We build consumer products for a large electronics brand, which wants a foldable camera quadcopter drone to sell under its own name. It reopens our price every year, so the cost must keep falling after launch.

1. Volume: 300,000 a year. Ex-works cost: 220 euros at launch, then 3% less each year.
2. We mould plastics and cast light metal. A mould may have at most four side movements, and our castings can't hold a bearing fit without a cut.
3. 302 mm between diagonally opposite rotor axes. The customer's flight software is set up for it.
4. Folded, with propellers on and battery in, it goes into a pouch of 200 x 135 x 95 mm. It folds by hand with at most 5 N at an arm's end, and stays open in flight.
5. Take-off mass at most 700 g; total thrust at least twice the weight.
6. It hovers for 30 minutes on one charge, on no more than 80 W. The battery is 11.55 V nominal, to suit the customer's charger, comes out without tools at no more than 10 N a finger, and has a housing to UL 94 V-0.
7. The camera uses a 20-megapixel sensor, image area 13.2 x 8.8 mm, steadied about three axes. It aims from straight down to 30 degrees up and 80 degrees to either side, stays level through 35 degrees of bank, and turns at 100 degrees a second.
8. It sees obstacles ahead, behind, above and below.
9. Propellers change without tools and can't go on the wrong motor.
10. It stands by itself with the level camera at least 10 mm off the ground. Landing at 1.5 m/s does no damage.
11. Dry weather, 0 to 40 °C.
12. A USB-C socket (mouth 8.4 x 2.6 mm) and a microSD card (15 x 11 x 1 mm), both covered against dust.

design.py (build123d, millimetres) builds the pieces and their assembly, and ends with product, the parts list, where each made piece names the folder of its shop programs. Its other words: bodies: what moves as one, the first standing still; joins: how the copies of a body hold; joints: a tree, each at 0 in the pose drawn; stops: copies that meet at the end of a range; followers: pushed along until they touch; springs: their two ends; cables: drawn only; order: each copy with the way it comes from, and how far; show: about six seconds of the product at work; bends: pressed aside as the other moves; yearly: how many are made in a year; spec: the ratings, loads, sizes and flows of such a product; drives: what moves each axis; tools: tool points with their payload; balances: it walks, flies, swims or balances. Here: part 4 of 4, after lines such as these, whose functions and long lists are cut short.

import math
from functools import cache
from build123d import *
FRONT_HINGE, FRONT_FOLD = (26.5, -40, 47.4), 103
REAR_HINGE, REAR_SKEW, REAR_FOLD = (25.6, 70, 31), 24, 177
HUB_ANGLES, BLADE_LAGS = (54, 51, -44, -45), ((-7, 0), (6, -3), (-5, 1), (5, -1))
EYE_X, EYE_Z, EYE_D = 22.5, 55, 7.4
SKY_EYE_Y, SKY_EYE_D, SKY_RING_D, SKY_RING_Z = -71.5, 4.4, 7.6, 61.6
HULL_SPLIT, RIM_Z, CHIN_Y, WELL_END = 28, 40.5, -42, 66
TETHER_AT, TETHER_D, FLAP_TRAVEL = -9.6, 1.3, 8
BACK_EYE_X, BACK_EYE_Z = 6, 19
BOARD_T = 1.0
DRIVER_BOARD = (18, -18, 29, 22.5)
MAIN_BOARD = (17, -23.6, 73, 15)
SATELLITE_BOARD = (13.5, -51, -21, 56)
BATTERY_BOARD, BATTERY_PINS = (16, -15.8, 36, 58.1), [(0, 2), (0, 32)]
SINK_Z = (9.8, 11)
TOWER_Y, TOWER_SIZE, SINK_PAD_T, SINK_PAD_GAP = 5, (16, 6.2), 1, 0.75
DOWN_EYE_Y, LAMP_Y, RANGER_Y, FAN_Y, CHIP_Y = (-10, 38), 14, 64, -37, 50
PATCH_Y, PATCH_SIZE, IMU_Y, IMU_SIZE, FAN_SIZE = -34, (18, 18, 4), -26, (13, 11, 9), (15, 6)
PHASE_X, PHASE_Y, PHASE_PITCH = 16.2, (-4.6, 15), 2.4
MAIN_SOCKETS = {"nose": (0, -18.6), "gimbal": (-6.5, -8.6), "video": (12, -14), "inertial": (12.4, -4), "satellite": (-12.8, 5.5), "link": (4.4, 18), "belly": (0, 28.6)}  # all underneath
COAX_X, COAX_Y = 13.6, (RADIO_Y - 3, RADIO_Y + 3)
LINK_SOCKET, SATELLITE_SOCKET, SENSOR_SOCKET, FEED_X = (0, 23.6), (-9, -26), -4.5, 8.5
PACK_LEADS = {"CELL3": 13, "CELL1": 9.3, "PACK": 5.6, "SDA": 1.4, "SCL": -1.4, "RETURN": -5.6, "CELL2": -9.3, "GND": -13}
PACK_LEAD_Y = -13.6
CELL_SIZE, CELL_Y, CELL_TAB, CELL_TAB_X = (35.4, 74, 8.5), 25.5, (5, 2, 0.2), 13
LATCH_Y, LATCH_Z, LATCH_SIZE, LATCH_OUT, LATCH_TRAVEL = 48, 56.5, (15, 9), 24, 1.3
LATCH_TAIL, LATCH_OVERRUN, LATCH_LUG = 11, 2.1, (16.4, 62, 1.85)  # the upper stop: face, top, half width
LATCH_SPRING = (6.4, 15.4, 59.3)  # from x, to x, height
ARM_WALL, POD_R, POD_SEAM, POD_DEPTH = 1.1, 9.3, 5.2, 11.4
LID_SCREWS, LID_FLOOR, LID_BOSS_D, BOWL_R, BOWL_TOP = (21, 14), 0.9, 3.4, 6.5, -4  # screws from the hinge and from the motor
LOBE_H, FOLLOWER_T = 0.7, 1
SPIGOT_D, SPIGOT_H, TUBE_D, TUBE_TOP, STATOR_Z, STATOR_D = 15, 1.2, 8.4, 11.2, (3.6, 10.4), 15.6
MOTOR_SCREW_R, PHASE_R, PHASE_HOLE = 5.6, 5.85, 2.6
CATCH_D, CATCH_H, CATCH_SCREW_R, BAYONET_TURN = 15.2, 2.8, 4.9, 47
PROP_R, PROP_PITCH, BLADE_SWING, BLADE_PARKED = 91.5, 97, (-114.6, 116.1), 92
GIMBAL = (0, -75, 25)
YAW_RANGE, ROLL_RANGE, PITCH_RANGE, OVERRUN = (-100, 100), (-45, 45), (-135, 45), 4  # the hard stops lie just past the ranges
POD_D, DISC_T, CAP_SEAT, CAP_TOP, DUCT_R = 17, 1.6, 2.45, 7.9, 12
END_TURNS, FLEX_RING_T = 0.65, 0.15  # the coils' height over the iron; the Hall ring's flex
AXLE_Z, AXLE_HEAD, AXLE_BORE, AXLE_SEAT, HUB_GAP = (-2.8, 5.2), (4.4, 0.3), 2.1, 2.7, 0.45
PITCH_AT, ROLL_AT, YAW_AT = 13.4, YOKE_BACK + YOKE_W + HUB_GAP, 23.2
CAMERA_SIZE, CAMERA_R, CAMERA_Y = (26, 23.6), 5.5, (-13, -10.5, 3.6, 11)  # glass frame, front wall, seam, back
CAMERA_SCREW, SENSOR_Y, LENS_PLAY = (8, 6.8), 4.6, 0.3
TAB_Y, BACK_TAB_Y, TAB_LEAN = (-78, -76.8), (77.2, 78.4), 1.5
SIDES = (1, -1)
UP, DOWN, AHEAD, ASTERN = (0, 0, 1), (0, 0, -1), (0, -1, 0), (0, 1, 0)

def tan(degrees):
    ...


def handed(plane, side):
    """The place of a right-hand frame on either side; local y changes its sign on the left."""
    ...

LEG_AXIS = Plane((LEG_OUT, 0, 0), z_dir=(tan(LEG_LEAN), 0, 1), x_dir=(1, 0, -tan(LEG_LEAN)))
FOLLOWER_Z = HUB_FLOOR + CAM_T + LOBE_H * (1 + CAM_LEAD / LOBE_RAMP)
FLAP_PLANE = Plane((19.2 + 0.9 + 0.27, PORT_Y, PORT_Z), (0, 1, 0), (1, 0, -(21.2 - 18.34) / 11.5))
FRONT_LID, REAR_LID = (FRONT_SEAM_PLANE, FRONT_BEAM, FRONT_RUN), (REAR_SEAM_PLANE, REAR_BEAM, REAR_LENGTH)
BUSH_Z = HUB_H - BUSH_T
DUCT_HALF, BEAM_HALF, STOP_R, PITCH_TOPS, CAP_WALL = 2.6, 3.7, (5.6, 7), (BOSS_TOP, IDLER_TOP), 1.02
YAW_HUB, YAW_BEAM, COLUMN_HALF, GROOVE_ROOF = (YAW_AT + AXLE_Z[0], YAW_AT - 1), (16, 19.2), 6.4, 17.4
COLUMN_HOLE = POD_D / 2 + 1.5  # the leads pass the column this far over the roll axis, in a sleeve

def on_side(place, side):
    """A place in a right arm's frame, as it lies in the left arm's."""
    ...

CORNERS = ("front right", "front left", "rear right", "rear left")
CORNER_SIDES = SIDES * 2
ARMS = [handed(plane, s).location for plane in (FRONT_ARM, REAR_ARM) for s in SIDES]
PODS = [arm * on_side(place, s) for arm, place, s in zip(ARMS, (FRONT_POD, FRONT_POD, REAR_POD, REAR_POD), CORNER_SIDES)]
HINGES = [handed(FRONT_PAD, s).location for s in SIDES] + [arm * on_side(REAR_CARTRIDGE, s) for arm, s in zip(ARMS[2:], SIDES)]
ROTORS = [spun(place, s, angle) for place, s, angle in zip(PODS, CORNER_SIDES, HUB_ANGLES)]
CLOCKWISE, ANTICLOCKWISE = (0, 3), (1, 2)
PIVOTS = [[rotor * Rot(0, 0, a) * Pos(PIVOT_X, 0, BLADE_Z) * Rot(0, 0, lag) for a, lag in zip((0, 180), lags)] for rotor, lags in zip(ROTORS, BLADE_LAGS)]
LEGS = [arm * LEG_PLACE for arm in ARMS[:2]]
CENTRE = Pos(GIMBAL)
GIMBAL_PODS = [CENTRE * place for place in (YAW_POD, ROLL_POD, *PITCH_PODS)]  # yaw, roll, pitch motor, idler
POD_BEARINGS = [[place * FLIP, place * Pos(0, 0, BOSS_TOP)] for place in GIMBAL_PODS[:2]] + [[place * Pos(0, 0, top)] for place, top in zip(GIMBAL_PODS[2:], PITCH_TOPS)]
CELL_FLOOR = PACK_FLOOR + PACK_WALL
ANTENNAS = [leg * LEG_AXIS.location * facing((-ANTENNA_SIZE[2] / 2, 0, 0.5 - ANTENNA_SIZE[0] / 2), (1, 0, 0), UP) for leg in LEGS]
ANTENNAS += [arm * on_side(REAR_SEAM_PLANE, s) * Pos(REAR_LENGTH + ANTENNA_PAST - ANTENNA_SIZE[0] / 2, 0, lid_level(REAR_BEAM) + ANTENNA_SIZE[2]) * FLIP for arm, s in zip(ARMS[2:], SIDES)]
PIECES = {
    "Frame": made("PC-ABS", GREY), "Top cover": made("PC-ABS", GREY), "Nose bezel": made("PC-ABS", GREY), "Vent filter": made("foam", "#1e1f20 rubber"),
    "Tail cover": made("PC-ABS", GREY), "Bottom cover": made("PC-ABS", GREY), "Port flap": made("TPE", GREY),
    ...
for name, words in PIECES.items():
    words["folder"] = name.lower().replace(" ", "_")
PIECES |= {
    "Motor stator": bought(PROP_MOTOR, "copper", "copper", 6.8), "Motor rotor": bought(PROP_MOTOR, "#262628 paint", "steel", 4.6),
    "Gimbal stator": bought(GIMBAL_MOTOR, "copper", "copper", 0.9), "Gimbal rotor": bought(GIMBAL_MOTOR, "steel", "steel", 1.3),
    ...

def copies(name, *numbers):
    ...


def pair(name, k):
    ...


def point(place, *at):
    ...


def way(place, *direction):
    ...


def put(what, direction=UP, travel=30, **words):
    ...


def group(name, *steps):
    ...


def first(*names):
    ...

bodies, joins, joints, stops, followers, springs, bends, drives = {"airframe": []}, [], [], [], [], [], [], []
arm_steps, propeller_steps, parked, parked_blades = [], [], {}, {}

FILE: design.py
# ---- the four arms, each with its hinge, motor and propeller
for k, (corner, side, hinge, place, rotor) in enumerate(zip(CORNERS, CORNER_SIDES, HINGES, PODS, ROTORS)):
    n, front, end = k + 1, k < 2, "Front" if k < 2 else "Rear"
    m = k % 2 + 1
    hand, turn = ("Clockwise", CLOCKWISE.index(k)) if k in CLOCKWISE else ("Anticlockwise", ANTICLOCKWISE.index(k))
    name = f"{'Right' if side > 0 else 'Left'} {end.lower()} arm"
    arm, lid, cam, pin, lens = f"{name}-1", f"{name} cover-1", f"{end} cam-{m}", f"{end} hinge shaft-{m}", f"{end} lens-{m}"
    base, stator, magnets, shaft, bell, clip, antenna, follower, spring, bush, plate, shim, sleeve = (f"{piece}-{n}" for piece in (
        "Motor base", "Motor stator", "Motor rotor", "Motor shaft", "Motor bell", "Shaft clip", "Antenna board", "Follower", "Hinge spring", "Hinge bush", "Hub plate", "Shaft shim", "Wire sleeve"))
    catch, blades, rivets, washers = f"{hand} catch-{turn + 1}", pair(f"{hand} blade", turn), pair("Blade rivet", k), pair("Blade washer", k)
    hub = f"{'Clockwise' if k in CLOCKWISE else 'Propeller'} hub-{turn + 1}"
    outers, inners, screws = pair("Motor bearing outer", k), pair("Motor bearing inner", k), copies("Motor screw", 3 * k + 1, 3 * k + 2, 3 * k + 3)
    extra = f"Leg-{m}" if front else f"Hub cap-{m}"
    fold, fold_range, up, down, out = f"{corner} fold", FRONT_FOLD if front else REAR_FOLD, way(place), way(place, *DOWN), way(hinge)

    bodies[f"{corner} arm"] = [arm, lid, cam, lens, extra, antenna, base, stator, sleeve, *outers, *screws, *pair("Arm screw", k)]
    bodies[f"{corner} follower"] = [follower]
    bodies[f"{corner} rotor"] = [shaft, bell, magnets, shim, clip, catch, *inners, *pair("Catch screw", k), f"Catch spring-{n}", hub, plate, *rivets, *washers]
    joins += [[stator, base, "glue"], [sleeve, base, "glue"], [magnets, bell, "glue"], [shaft, bell, "press"], [clip, shaft, "snap"], [lens, lid, "glue"], [f"Catch spring-{n}", bell, "glue"],
              [hub, catch, "snap"],  # a bayonet: pushed down against the spring and turned, not bent
              *([ring_, shaft, "glue"] for ring_ in inners),  # a slip fit with retaining compound, so that no force goes through the balls
              *([ring_, base, "press"] for ring_ in outers), *([rivet, hub, "stake"] for rivet in rivets)]
    joins += [[extra, lid, "weld"], [antenna, extra, "glue"]] if front else [[extra, arm, "glue"], [antenna, lid, "glue"]]

    outward = Plane(rotor).to_local_coords(Vector(point(place, 1, 0, 0)))
    stowed = round(math.degrees(math.atan(outward.Y / outward.X)))  # the hub in line with the arm
    parked[f"{corner} rotor"] = round(math.degrees(math.atan2(outward.Y, outward.X))) + 90  # the hub across the arm, both blades along it
    parked_blades |= {f"{corner} blade {j + 1}": s * BLADE_PARKED - lag for j, (s, lag) in enumerate(zip(SIDES, BLADE_LAGS[k]))}
    joints += [  # the greased detent presses an arm on either stop with 0.18 N m and lets go at 0.30, against 0.06 of the motor's peak; thrust bears on the rear stops
        {"name": fold, "type": "hinge", "on": "airframe", "moves": f"{corner} arm", "at": point(hinge), "axis": way(hinge, 0, 0, side if front else -side), "range": [0, fold_range],
         "after": {f"{corner} rotor": stowed}, "holds_by": [follower, cam], "lifted": True},
        {"name": f"{corner} detent", "type": "slide", "on": "airframe", "moves": f"{corner} follower", "at": point(hinge), "axis": out, "range": [-0.4, LOBE_H]},
        {"name": f"{corner} rotor", "type": "hinge", "on": f"{corner} arm", "moves": f"{corner} rotor", "at": point(place), "axis": up},
    ]
    for j, (blade, pivot, lag) in enumerate(zip(blades, PIVOTS[k], BLADE_LAGS[k])):
        swing = sorted(round((-a if k in CLOCKWISE else a) - lag, 1) for a in BLADE_SWING)
        bodies[f"{corner} blade {j + 1}"] = [blade]
        # spinning holds a blade out; at rest its washer holds it with about 2 N mm, against 0.7 of its weight
        joints.append({"name": f"{corner} blade {j + 1}", "type": "hinge", "on": f"{corner} rotor", "moves": f"{corner} blade {j + 1}", "at": point(pivot), "axis": up, "range": swing, "holds_by": [washers[j], blade]})
        stops += [{"joint": f"{corner} blade {j + 1}", "at": at, "between": [blade, hub]} for at in swing]
    stops += [{"joint": fold, "at": at, "between": [arm, "Frame-1"]} for at in (0, fold_range)]
    followers.append({"joint": f"{corner} detent", "between": [follower, cam], "toward": -1})
    springs.append({"copy": spring, "from": ["airframe", point(hinge, 0, 0, BUSH_Z)], "to": [f"{corner} follower", point(hinge, 0, 0, FOLLOWER_Z + FOLLOWER_T)]})
    drives.append({"joint": f"{corner} rotor", "by": [stator, magnets], "rated": 0.035, "peak": 0.06, "speed": 54000})  # 1250 KV: 7.6 mN m an ampere

    motor = group(
        f"motor {n}", first(base), put([outers[0], inners[0]], down, 8), put([outers[1], inners[1]], up, 8), put(sleeve, down, 8), put(stator, up, 12),
        group(f"bell {n}", first(bell), put(shaft, down, 14), put(magnets, down, 12), put(f"Catch spring-{n}", up, 12), put(catch, up, 12), put(pair("Catch screw", k), up, 8)),
        put(f"@bell {n}", up, 18), put(shim, down, 5), put(clip, way(place, -1, 0, 0), 12))
    if front:
        fittings = [group(f"leg {n}", first(extra), put(antenna, way(LEGS[k] * LEG_AXIS.location), 34)), put(f"@leg {n}", way(LEGS[k] * LEG_AXIS.location, *DOWN), 8), put(lens, way(place, 1, 0, 0), 10)]
    else:
        fittings = [put(lens, up, 12), put(antenna, up, 8)]
    cover = [group(f"cover {n}", first(lid), fittings), put(f"@cover {n}", down, 14), put(pair("Arm screw", k), down, 8)]
    arm_steps += [
        group(f"arm {n}", first(arm), motor, put(f"@motor {n}", up, 8), put(screws, down, 14), cover, put(cam, out, 14)),
        put(pin, way(hinge, *DOWN) if front else out, 16), put(pair(f"{end} hinge screw", m - 1), up if front else down, 14),
        put(f"@arm {n}", out, 16), put(follower, out, 12), put(spring, out, 12), put(bush, out, 8), put(f"Hinge end screw-{n}", out, 10),
        *([put(f"Hinge cover-{m}", down, 6), put(f"Hinge cover screw-{m}", down, 8)] if front else [put(extra, out, 5)])]
    propeller_steps += [
        group(f"propeller {n}", first(hub), put(blades, up, 6), put(washers, up, 6), put(plate, up, 6), put(rivets, up, 8)),
        put(f"@propeller {n}", up, 12, turn={"at": point(place), "axis": up, "angle": -BAYONET_TURN if k in CLOCKWISE else BAYONET_TURN})]

# ---- the gimbal: yaw, roll, then pitch
# The plate floats on its dampers, and is counted to the airframe
GIMBAL_LINKS = [("airframe", "Gimbal plate-1"), ("yaw arm", "Yaw arm-1"), ("yoke", "Yoke-1"), ("camera", "Camera front-1")]
bodies |= {"yaw arm": ["Yaw arm-1", "Column sleeve-1"], "yoke": ["Yoke-1"],
           "camera": ["Camera front-1", "Camera back-1", "Window frame-1", "Cover glass-1", "Camera lens-1", "Sensor board-1", "Image sensor-1", *pair("Camera screw", 0)]}
pod_steps = []
for k, place in enumerate(GIMBAL_PODS):
    (parent, housing), (child, hub) = GIMBAL_LINKS[min(k, 2)], GIMBAL_LINKS[min(k, 2) + 1]
    cap, axle, stator, hall, sleeve = (f"{piece}-{k + 1}" for piece in ("Gimbal cap", "Gimbal axle", "Gimbal stator", "Hall ring", "Axle sleeve"))
    magnets, fixed = (f"Gimbal rotor-{k + 1}", [hall, stator]) if k < 3 else ("Cable reel-1", [])
    outers, inners = (copies(f"Gimbal bearing {race}", *((1, 2), (3, 4), (5,), (6,))[k]) for race in ("outer", "inner"))
    washers, out = copies("Preload washer", *((1,), (2,), (), (3,))[k]), way(place)
    bodies[parent] += [cap, *outers, *fixed]
    bodies[child] += [axle, sleeve, magnets, *inners, *washers]
    joins += [[axle, hub, "press"], [magnets, axle, "press"], [sleeve, axle, "glue"], *([piece, housing, "glue"] for piece in [cap, *fixed]), *([r, housing, "press"] for r in outers),
              *([r, axle, "glue"] for r in inners)]  # a slip fit; the retaining compound cures under the washer's preload
    pod_steps.append(([put([o, i], way(seat), 8) for o, i, seat in zip(outers, inners, POD_BEARINGS[k])] + [put(piece, out, 8) for piece in fixed]
                      + [put(washer, way(POD_BEARINGS[k][0]), 6) for washer in washers],
                      [group(f"axle {k + 1}", first(axle), put(sleeve, out, 12), put(magnets, way(place, *DOWN), 12)), put(f"@axle {k + 1}", out, 12), put(cap, out, 8)]))
# The ranges are the controller's. Lugs stop yaw and pitch just past them; in roll the yoke meets the yaw arm.
for k, (name, axis, travel) in enumerate((("yaw", UP, YAW_RANGE), ("roll", ASTERN, ROLL_RANGE), ("pitch", (-1, 0, 0), PITCH_RANGE))):
    joints.append({"name": name, "type": "hinge", "on": GIMBAL_LINKS[k][0], "moves": GIMBAL_LINKS[k + 1][0], "at": GIMBAL, "axis": axis, "range": travel})
    drives.append({"joint": name, "by": [f"Gimbal stator-{k + 1}", f"Gimbal rotor-{k + 1}"], "rated": 0.003, "peak": 0.006, "speed": 100})  # 6.7 mN m an ampere

nose_steps = group(
    "nose",
    group("camera", first("Camera front-1"), put("Camera lens-1", ASTERN, 20), group("sensor", first("Sensor board-1"), put("Image sensor-1", AHEAD, 5)), put("@sensor", ASTERN, 8),
          put("Camera back-1", ASTERN, 8), put(pair("Camera screw", 0), ASTERN, 14), group("window", first("Window frame-1"), put("Cover glass-1", ASTERN, 5)), put("@window", AHEAD, 5)),
    group("pitch axis", first("Yoke-1"), pod_steps[2][0], pod_steps[3][0], put("@camera", AHEAD, 35), pod_steps[2][1], pod_steps[3][1]),
    group("roll axis", first("Yaw arm-1"), put("Column sleeve-1", ASTERN, 5), pod_steps[1][0], put("@pitch axis", AHEAD, 40), pod_steps[1][1]),
    first("Gimbal plate-1"), pod_steps[0][0], put("@roll axis", DOWN, 12), pod_steps[0][1], put(copies("Damper", 1, 2, 3, 4), UP, 14),
    group("bracket", first("Vision bracket-1"), put(pair("Vision camera", 0), AHEAD, 8), put(pair("Vision camera", 1), DOWN, 10), put("Nose bezel-1", AHEAD, 12), put(pair("Cover screw", 4), ASTERN, 10)),
    put("@bracket", AHEAD, 30, path=[[0, 0, 1.4], [0, -35, 0]]))

# ---- the battery and its latches
# The key flexes on its flange to work the switch, and is counted to the pack
bodies["battery"] = ["Battery shell-1", "Battery tray-1", *copies("Cell", 1, 2, 3), "Insulating tape-1", "Foam pad-1", "Insulating sheet-1", "Battery board-1", "Power switch-1", "Power key-1", "Battery socket-1", *pair("Latch spring", 0)]
joints.append({"name": "battery", "type": "slide", "on": "airframe", "moves": "battery", "at": [0, CELL_Y, RIM_Z], "axis": UP, "range": [0, 40], "comes_out": True, "holds_by": ["Battery latch-1", "Frame-1"],
               "after": {"right latch": LATCH_TRAVEL, "left latch": LATCH_TRAVEL}})
for n, side, name in ((1, 1, "right latch"), (2, -1, "left latch")):
    bodies[name] = [f"Battery latch-{n}"]
    joints.append({"name": name, "type": "slide", "on": "battery", "moves": name, "at": [side * LATCH_OUT, LATCH_Y, LATCH_Z], "axis": [-side, 0, 0], "range": [0, LATCH_TRAVEL]})
    stops += [{"joint": name, "at": at, "between": [f"Battery latch-{n}", piece]} for at, piece in ((0, "Battery shell-1"), (LATCH_TRAVEL, "Battery tray-1"))]
    springs.append({"copy": f"Latch spring-{n}", "from": ["battery", [side * LATCH_SPRING[0], LATCH_Y, LATCH_SPRING[2]]], "to": [name, [side * LATCH_SPRING[1], LATCH_Y, LATCH_SPRING[2]]]})
battery_steps = [
    first("Battery tray-1"), put("Battery socket-1"), *(put(f"Cell-{n}") for n in (1, 2, 3)), put("Insulating sheet-1"), put("Insulating tape-1"), put("Foam pad-1"),
    group("gauge", first("Battery board-1"), put("Power switch-1", UP, 5)), put("@gauge", UP, 8),
    group("lid", first("Battery shell-1"), {"put": ["Power key-1"], "path": [[4, 0, 0], [0, 0, -30]]}, *({"put": [f"Battery latch-{n}"], "path": [[-LATCH_OVERRUN * s, 0, 0], [0, 0, -30]]} for n, s in zip((1, 2), SIDES)), put(pair("Latch spring", 0), DOWN, 30)),
    put("@lid", UP, 30)]

# ---- the port flaps: pulled out to their anchors, then swung aside
for n, side, name in ((1, 1, "right flap"), (2, -1, "left flap")):
    place = handed(FLAP_PLANE, side).location
    bodies[name] = [f"Port flap-{n}"]
    joints.append({"name": name, "type": "turn-slide", "on": "airframe", "moves": name, "at": point(place, TETHER_AT, 0, 0), "axis": way(place),
                   "range": {"slide": [0, FLAP_TRAVEL], "turn": sorted((0, 180 * side))}, "after": {f"{name}.slide": FLAP_TRAVEL}, "holds_by": [f"Port flap-{n}", "Bottom cover-1"]})
    stops.append({"joint": f"{name}.slide", "at": FLAP_TRAVEL, "between": [f"Port flap-{n}", "Bottom cover-1"]})
    bends.append([f"Port flap-{n}", "Bottom cover-1"])

# Pads, tape, sheet, filter, cells and inertial unit are self-adhesive; a damper's knob is stretched through its hole.
joins += [[a, b, how] for how, b, pieces in (
    ("glue", "Top cover-1", ["Vent filter-1"]), ("glue", "Frame-1", ["Inertial unit-1", "Heat spreader-1"]),
    ("glue", "Heat spreader-1", copies("Driver thermal pad", 1, 2, 3, 4)),
    ("glue", "Vision bracket-1", copies("Vision camera", 1, 2, 3, 4)), ("glue", "Heat sink-1", ["Thermal pad-1", "Tower pad-1", *copies("Vision camera", 5, 6, 7, 8), "Belly lamp-1", "Infrared ranger-1", "Fan-1"]),
    ("solder", "Main board-1", ["Processor-1", "Shield can-1", "USB socket-1", "Card socket-1"]), ("solder", "Driver board-1", ["Battery header-1"]), ("solder", "Satellite board-1", ["Patch antenna-1"]),
    ("solder", "Battery board-1", ["Power switch-1"]), ("solder", "Sensor board-1", ["Image sensor-1"]),
    ("snap", "Vision bracket-1", copies("Damper", 1, 2, 3, 4)), ("snap", "Gimbal plate-1", copies("Damper", 1, 2, 3, 4)),
    ("glue", "Camera front-1", ["Camera lens-1", "Window frame-1"]), ("glue", "Window frame-1", ["Cover glass-1"]), ("glue", "Yaw arm-1", ["Column sleeve-1"]),
    ("weld", "Battery tray-1", ["Battery shell-1"]), ("glue", "Battery tray-1", ["Cell-1", "Battery socket-1"]), ("glue", "Cell-2", ["Cell-1", "Cell-3", "Insulating sheet-1"]),
    ("glue", "Insulating tape-1", ["Cell-3", "Foam pad-1"]), ("glue", "Foam pad-1", ["Battery board-1"]),
) for a in pieces]

aircraft_steps = group(
    "aircraft", first("Frame-1"), *arm_steps,
    put("Heat spreader-1", DOWN, 20), put(copies("Driver thermal pad", 1, 2, 3, 4), DOWN, 20),
    group("driver", first("Driver board-1"), put("Battery header-1", UP, 5)), put("@driver", DOWN, 30), put(copies("Cover screw", *range(13, 19)), DOWN, 20),
    put("Inertial unit-1"), group("satellite", first("Satellite board-1"), put("Patch antenna-1", UP, 5)), put("@satellite", UP, 10), put(pair("Cover screw", 5), UP, 10),
    nose_steps, put("@nose", AHEAD, 45), put(pair("Cover screw", 3), UP, 10),
    group("hood", first("Top cover-1"), put("Vent filter-1", AHEAD, 5)), put("@hood", UP, 14), put(copies("Cover screw", 1, 2, 3, 4), DOWN, 45),
    put("Tail cover-1", UP, 20), put(pair("Cover screw", 2), DOWN, 45),
    group("main board", first("Main board-1"), put("Processor-1", DOWN, 5), put("Shield can-1", UP, 5), put(["USB socket-1", "Card socket-1"], UP, 5)), put("@main board", DOWN, 20), put(copies("Board screw", 1, 2, 3, 4), DOWN, 10),
    # All the main board's sockets for leads face down and lie open here: every lead is plugged now, the heat sink's own last, by its service fold
    group("core", first("Heat sink-1"), put([*pair("Vision camera", 2), "Belly lamp-1", "Infrared ranger-1", "Fan-1"], UP, 14), put(pair("Vision camera", 3), ASTERN, 8), put(["Thermal pad-1", "Tower pad-1"], UP, 8)),
    put("@core", DOWN, 20), put("Bottom cover-1", DOWN, 30), put(copies("Belly screw", *range(1, 7)), DOWN, 16),
    *(put(f"Port flap-{n}", way(handed(FLAP_PLANE, s).location), 6) for n, s in zip((1, 2), SIDES)))
latches_in = {f"Battery latch-{n}": [-s * LATCH_TRAVEL, 0, 0] for n, s in zip((1, 2), SIDES)}
# It is the pack that is pushed down into the aircraft. Leads are laid as their boards and arms go in
order = [aircraft_steps, *battery_steps, put("@aircraft", DOWN, 30, aside=latches_in), *propeller_steps]

# ---- cables

def lead(d, finish, corners):
    """A cable along straight legs between (body, point) corners, each bent to a little over three diameters."""
    through = []
    spots = [at for _, at in corners]
    legs = [(b - a).normalized() for a, b in zip(spots, spots[1:])]
    for (body, at), into, out in zip(corners, [None, *legs], [*legs, None]):
        reach = BEND * d * tan(into.get_angle(out) / 2) if into and out else 0
        for leg, s in ((into, -1), (out, 1)):
            if leg:
                through.append([body, [round(v, 2) for v in at + leg * s * max(reach, 0.3 * bool(reach))], [round(v, 3) for v in leg]])
    return {"d": d, "finish": finish, "through": through}


def along(body, place, *spots, side=1):
    """Corners on a body, in the coordinates of a place."""
    return [(body, (place * Pos(x, side * y, z)).position) for x, y, z in spots]


def fixed(*spots, side=1, body="airframe"):
    return [(body, Vector(side * x, y, z)) for x, y, z in spots]


def beside(corners, shift):
    """The same way for another wire of a bundle, which starts so far off the middle."""
    spots, out = [at for _, at in corners], []
    legs = [(b - a).normalized() for a, b in zip(spots, spots[1:])]
    for (body, at), into, on in zip(corners, [legs[0], *legs], [*legs, legs[-1]]):
        shift -= into * (shift.dot(into + on) / into.dot(into + on))
        out.append((body, at + shift))
    return out


BEND, WIRE_D, COAX_D, BUNDLE_D, FLEX_T, LAY = 3.15, 0.9, 0.8, 0.6, 0.25, 0.47
FLEX, WIRE_COLOURS = "#b8791f plastic", ("black rubber", "#8d8e90 rubber", "#2c2d2f rubber")
DRIVER_TOP, SOCKET_H = DRIVER_BOARD[3] + BOARD_T, 0.8
PLUG_Z, JACK_Z, TRUNK_Z = MAIN_BOARD[3] - SOCKET_H - BUNDLE_D / 2, MAIN_BOARD[3] - 1.3, SINK_Z[1] + 0.3
SERVICE_LOOP = [(8, 73, 21), (8, 65, 21)]  # 14 mm of slack; a rear arm draws 10 as it folds
WINDOW_X, WINDOW_Y, LOOM_X, LOOM_Z, PAST_BOSS, TRUNK_X = 9.3, -35.2, 18.2, 26.5, 2.3, 10

# Supply: three cells, 11.55 V, 3.5 Ah; fuse 30 A, protection switches (doubled in parallel) in the plus lead and key on the battery board; 7 A in hover, 20 A at full thrust.
# Rails: VBAT 11.55 V 20 A, from the blades to the driver board; from there 1.1 A (held to 0.7 A in hover, 2.5 A at most) by a 2.5 A fuse and nine contacts of the link flex to the main board;
#   3.3 V 1 A for the processor and 3.3 V 0.9 A for radio and sensors, from the main board's two converters; 1.8 V 0.1 A on the sensor board.
# Propeller motors 1 to 4: a sensorless 8 A driver each on the driver board; three 24 AWG wires through the arm. No brakes or encoders.
# Gimbal motors and their Hall rings: three bridges and a controller on the main board; a bundle of seven fine wires each (three phases, sine, cosine, supply).
# Camera and its gyroscope: two bundles of seven micro-coaxial leads, through all three axles. The bundles are threaded first and get their plugs afterwards.
# Forward and upward cameras: one branched flex. Downward and rear cameras, ranger, fan and belly lamp: another. Inertial unit, satellite board: a flex each.
# Fan and belly lamp: a switch each on the main board, from VBAT. Antennas and arm lamps: one coaxial lead an arm.
# Stop: the pack's key opens the protection switches, which cuts all drives.
cables = []
for k, (corner, side, arm, place, antenna) in enumerate(zip(CORNERS, CORNER_SIDES, ARMS, PODS, ANTENNAS)):
    body, row = f"{corner} arm", k // 2
    seam, _, length = (FRONT_LID, REAR_LID)[row]
    start = along(body, place, (-PHASE_R, 0, STATOR_Z[0] - 0.9), (-PHASE_R, 0, -POD_SEAM))
    if row == 0:
        loom = along(body, arm, (8, -1, 2.9), (8, 7.8, 3), side=side) + fixed((21, -31, 51), (14.4, WINDOW_Y, 51), (14.4, WINDOW_Y, LOOM_Z), (LOOM_X, -27, LOOM_Z), (LOOM_X, -17, LOOM_Z), side=side)
        aerial = along(body, antenna, (FEED_X, 0, -0.4), (21, 0, -0.9))
        kept, last = 6, fixed((14.4, WINDOW_Y, JACK_Z), (16.4, -20, JACK_Z), (16.4, COAX_Y[0] - 5, JACK_Z), side=side)
    else:
        loom = along(body, arm, (7.4, 6.25, -1.5), (-0.2, 6.05, -2.2), side=side) + fixed((20, 77.6, 21.6), *SERVICE_LOOP, (LOOM_X, 56, 22.8), (LOOM_X, 36, LOOM_Z), (LOOM_X, 25, LOOM_Z), side=side)
        aerial = along(body, antenna, (FEED_X, 0, -0.4), (FEED_X - 2, 0, -0.45))
        kept, last = 5 + len(SERVICE_LOOP), fixed((17.9, 63, 20), (17.9, 63, JACK_Z), side=side)
    wires = []
    for u, v in ((-1, 1), (-1, -1), (1, -1), (1, 1)):
        wire = beside(start + loom, Vector(way(place, u, v * side, 0)) * LAY)
        bosses = along(body, arm * on_side(seam, side), *((x, v * PAST_BOSS, -u * LAY) for x in (length - LID_SCREWS[1] + 1.5, LID_SCREWS[0] - 1.5)), side=side)
        wires.append(wire[:2] + bosses + wire[2:])
    for j, (wire, finish) in enumerate(zip(wires, WIRE_COLOURS)):
        y = PHASE_Y[row] + (j - 1) * PHASE_PITCH
        cables.append(lead(WIRE_D, finish, wire + fixed((PHASE_X, y, LOOM_Z + 0.6), (PHASE_X, y, DRIVER_TOP), side=side)))
    cables.append(lead(COAX_D, "#8d8e90 rubber", aerial + wires[3][2:kept + 2] + last + fixed((COAX_X, COAX_Y[row], JACK_Z), side=side)))


def to_socket(name, side, lane):
    """From the head, down through a window of the floor and under the main board's front edge, to a socket."""
    (x, y), shift = MAIN_SOCKETS[name], lane * (BUNDLE_D + 0.05)
    low = PLUG_Z - 0.6 + shift
    return fixed((WINDOW_X, WINDOW_Y + shift, 51.8 + shift), (WINDOW_X, WINDOW_Y + shift, low), (WINDOW_X, y - 3, low), side=side) + fixed((x, y, PLUG_Z))


DUCT_Z, OVER_ROTOR, LAY_R = DISC_T + 1, CAP_TOP - CAP_WALL - BUNDLE_D / 2 - 0.02, BUNDLE_D / 2


def lane_of(u, v):
    """Bundles that lie two by two in a bore lie side by side between the bores."""
    return v * (2 - u) * LAY_R


def through_pod(k, body, child, u, v):
    """Up a gimbal motor's duct, in a slack half turn over its rotor and down its hollow axle. The twist spreads over 30 mm of loose wires: 0.05 mN m a bundle."""
    inward, lane = u * LAY_R, lane_of(u, v)
    loop = [(7, lane), (2.2, v * (5 - inward)), (inward - 3.8, v * (4.6 - inward)), (inward - 5.2, lane_of(-u, v)), (inward, v * LAY_R)]
    return along(body, GIMBAL_PODS[k], *((x, y, OVER_ROTOR) for x, y in loop)) + along(child, GIMBAL_PODS[k], (*loop[-1], AXLE_Z[0] - 1.1))


for target, u, v in ((0, 0, 0), (1, 1, 1), (2, -1, 1), (3, 1, -1), (3, -1, -1)):  # the yaw, roll and pitch motors, and the camera
    lane, s, z = lane_of(u, v), 1 if target == 2 else -1, DUCT_Z if target else DUCT_Z - BUNDLE_D
    corners = to_socket(*(("video", 1, u / 2) if target == 3 else ("gimbal", -1, u)))[::-1] + along("airframe", GIMBAL_PODS[0], (23, lane, z), (9.5, lane, z))
    if target > 0:
        under, ahead = GROOVE_ROOF - LAY_R - 0.1, ROLL_AT - 1.6
        corners += through_pod(0, "airframe", "yaw arm", u, v) + along("yaw arm", CENTRE, (-lane, 5.4, YAW_HUB[0] - 1.3), (-lane, 10.6, under), (-lane, ahead, under))
        corners += along("yaw arm", GIMBAL_PODS[1], *((COLUMN_HOLE - u * LAY_R, -v * LAY_R, height) for height in (ahead - ROLL_AT, DUCT_Z)))
    if target > 1:
        groove = ((4.2, 18.9), (5.9, 20.3), (11.7, 20.2), (PITCH_AT + 2.3, 16.4), (PITCH_AT + 2.3, DUCT_R))
        corners += through_pod(1, "yaw arm", "yoke", u, -v) + along("yoke", CENTRE, *((s * x, y, -(1 + u) * LAY_R) for x, y in groove))
        corners += along("yoke", GIMBAL_PODS[target], (9.5, lane_of(0, u), DUCT_Z - LAY_R))
    if target > 2:
        x, y = -PITCH_AT - AXLE_Z[0] + 1.1, SENSOR_Y + BOARD_T + SOCKET_H + LAY_R
        corners += through_pod(3, "yoke", "camera", 0, u) + along("camera", CENTRE, (x, y, -u * LAY_R), (SENSOR_SOCKET, y, -u * LAY_R))
    else:
        corners += along(GIMBAL_LINKS[target][0], GIMBAL_PODS[target], (7.2, 0, DISC_T + FLEX_RING_T + LAY_R))
    cables.append(lead(BUNDLE_D, "black plastic", corners))

# The heat sink's flex has 40 mm to spare, folded under its plug
belly_trunk = fixed((TRUNK_X - 2, 22, TRUNK_Z), (-12, 22, TRUNK_Z), (-12, MAIN_SOCKETS["belly"][1], PLUG_Z - 1), (*MAIN_SOCKETS["belly"], PLUG_Z))
from_ahead, from_astern = (fixed((TRUNK_X, y, TRUNK_Z)) + belly_trunk for y in (20, 24))
nose_trunk = fixed((5, -52, 50.6)) + to_socket("nose", 1, -1.5)
behind_tower, behind_board = TOWER_Y + TOWER_SIZE[1] / 2 + 1, MAIN_BOARD[2] + 1.6
flexes = [fixed((IMU_SIZE[0] / 2, IMU_Y - 3, 33), (WINDOW_X, IMU_Y - 3, 33), (WINDOW_X, WINDOW_Y + 1, 33)) + to_socket("inertial", 1, 1.5)[1:],
          fixed((*SATELLITE_SOCKET, SATELLITE_BOARD[3] - 1), (-WINDOW_X, -30, SATELLITE_BOARD[3] - 1)) + to_socket("satellite", -1, 2),
          fixed((*LINK_SOCKET, DRIVER_BOARD[3] - 1), *((MAIN_SOCKETS["link"][0], behind_tower, z) for z in (DRIVER_BOARD[3] - 1, PLUG_Z)), (*MAIN_SOCKETS["link"], PLUG_Z)),
          fixed((6.6, FAN_Y + FAN_SIZE[1], 12.6), (6.6, -27, 12.6), (TRUNK_X, -20, TRUNK_Z)) + from_ahead,
          *(fixed((x, y, 12.2), (TRUNK_X, y, TRUNK_Z)) + trunk for x, y, trunk in (
              (3.7, DOWN_EYE_Y[0], from_ahead), (3.5, LAMP_Y, from_ahead), (3.7, DOWN_EYE_Y[1], from_astern), (8, RANGER_Y, from_astern)))]
for s in SIDES:
    flexes += [fixed((EYE_X - 3, TAB_Y[0], 57.3), (EYE_X - 3, TAB_Y[0] + 1.4, 57.3), (15.4, -72, 57.3), (15, -55, 57.3), (14, -52.4, 52), side=s) + nose_trunk,
               fixed((EYE_X - 3.7, SKY_EYE_Y, 54), (16.4, SKY_EYE_Y, 54), (15, -54, 51), side=s) + nose_trunk,
               fixed((BACK_EYE_X, 79.6, BACK_EYE_Z + 3.7), (BACK_EYE_X, 79.6, 24.2), *((BACK_EYE_X - 1, behind_board, z) for z in (24.2, TRUNK_Z)), side=s) + fixed((TRUNK_X, 70, TRUNK_Z)) + from_astern]
cables += [lead(FLEX_T, FLEX, corners) for corners in flexes]

# The middle cell lies turned over, so that two 5 x 0.3 straps, welded tab to tab, put the three in series; only sense wires go from them to the board
TAB_FRONT, TAB_Z = CELL_Y - CELL_SIZE[1] / 2 - CELL_TAB[1], [CELL_FLOOR + (k + 0.5) * CELL_SIZE[2] + CELL_TAB[2] / 2 for k in range(3)]
for s, low, high in zip(SIDES, TAB_Z, TAB_Z[1:]):
    cables.append(lead(0.3, "copper", fixed(*((CELL_TAB_X, TAB_FRONT + 1.3, z) for z in (low, high - CELL_TAB[2])), side=s, body="battery")))
for net, d, finish, spots in (
        *((net, d, finish, [(PACK_LEADS[net], PACK_LEAD_Y, CELL_FLOOR + 8)]) for net, d, finish in (("PACK", 2.2, "red"), ("SDA", 0.6, "white"), ("SCL", 0.6, "white"), ("RETURN", 2.2, "black"))),
        ("GND", 2.2, "black", [(-CELL_TAB_X, TAB_FRONT + 0.6, TAB_Z[0]), *((-CELL_TAB_X, TAB_FRONT - 1.3, z) for z in (TAB_Z[1] - 3, TAB_Z[2] + 2))]),
        ("CELL3", 2.2, "red", [(CELL_TAB_X, TAB_FRONT + 0.6, TAB_Z[2])]),
        *((net, 0.6, "white", [(s * (CELL_TAB_X - 2), TAB_FRONT + 0.4, z), (PACK_LEADS[net], PACK_LEAD_Y, z + 4)]) for net, s, z in zip(("CELL1", "CELL2"), SIDES, TAB_Z[1:]))):
    cables.append(lead(d, f"{finish} rubber", fixed(*spots, (PACK_LEADS[net], PACK_LEAD_Y, BATTERY_BOARD[3]), body="battery")))

FULL_THRUST = 3.4  # N, of one propeller at 9000 rpm; hovering takes 1.5
SPIN = {f"{corner} rotor": -1 if k in CLOCKWISE else 1 for k, corner in enumerate(CORNERS)}


def flying(turns, **gimbal):
    return {**{name: 360 * turns * hand for name, hand in SPIN.items()}, **gimbal}


def folded(end):
    return {j["name"]: j["range"][1] for j in joints if j["name"].startswith(end) and j["name"].endswith("fold")}


product = {
    "name": "Folding camera quadcopter",
    "yearly": 300000,
    "pieces": PIECES, "bodies": bodies, "joins": joins, "joints": joints, "stops": stops, "followers": followers, "springs": springs,
    "bends": bends, "drives": drives, "cables": cables, "order": order, "balances": True,
    "tools": [{"on": "Camera front-1", "at": [0, GIMBAL[1] + CAMERA_Y[0], GIMBAL[2]], "payload_kg": 0}],
    "show": [
        {"move": flying(1.5, pitch=-90), "seconds": 1.2, "steady": True},
        {"move": flying(3, pitch=24, yaw=60), "seconds": 1.2, "steady": True},
        {"move": flying(4.5, pitch=0, yaw=-60, roll=25), "seconds": 1.2, "steady": True},
        {"move": {name: turn + parked[name] for name, turn in flying(6).items()} | {"yaw": 0, "roll": 0}, "seconds": 1.2},
        {"move": parked_blades, "seconds": 0.6},
        {"move": folded("rear"), "seconds": 0.9},
        {"move": folded("front"), "seconds": 0.7},
    ],
    "spec": {"grams": 595, "volts": 11.55, "watts": 80, "run_hours": 0.5,
             "loads": [{"on": f"Motor base-{k + 1}", "newtons": FULL_THRUST, "way": way(place), "at": point(place)} for k, place in enumerate(PODS)]},
}
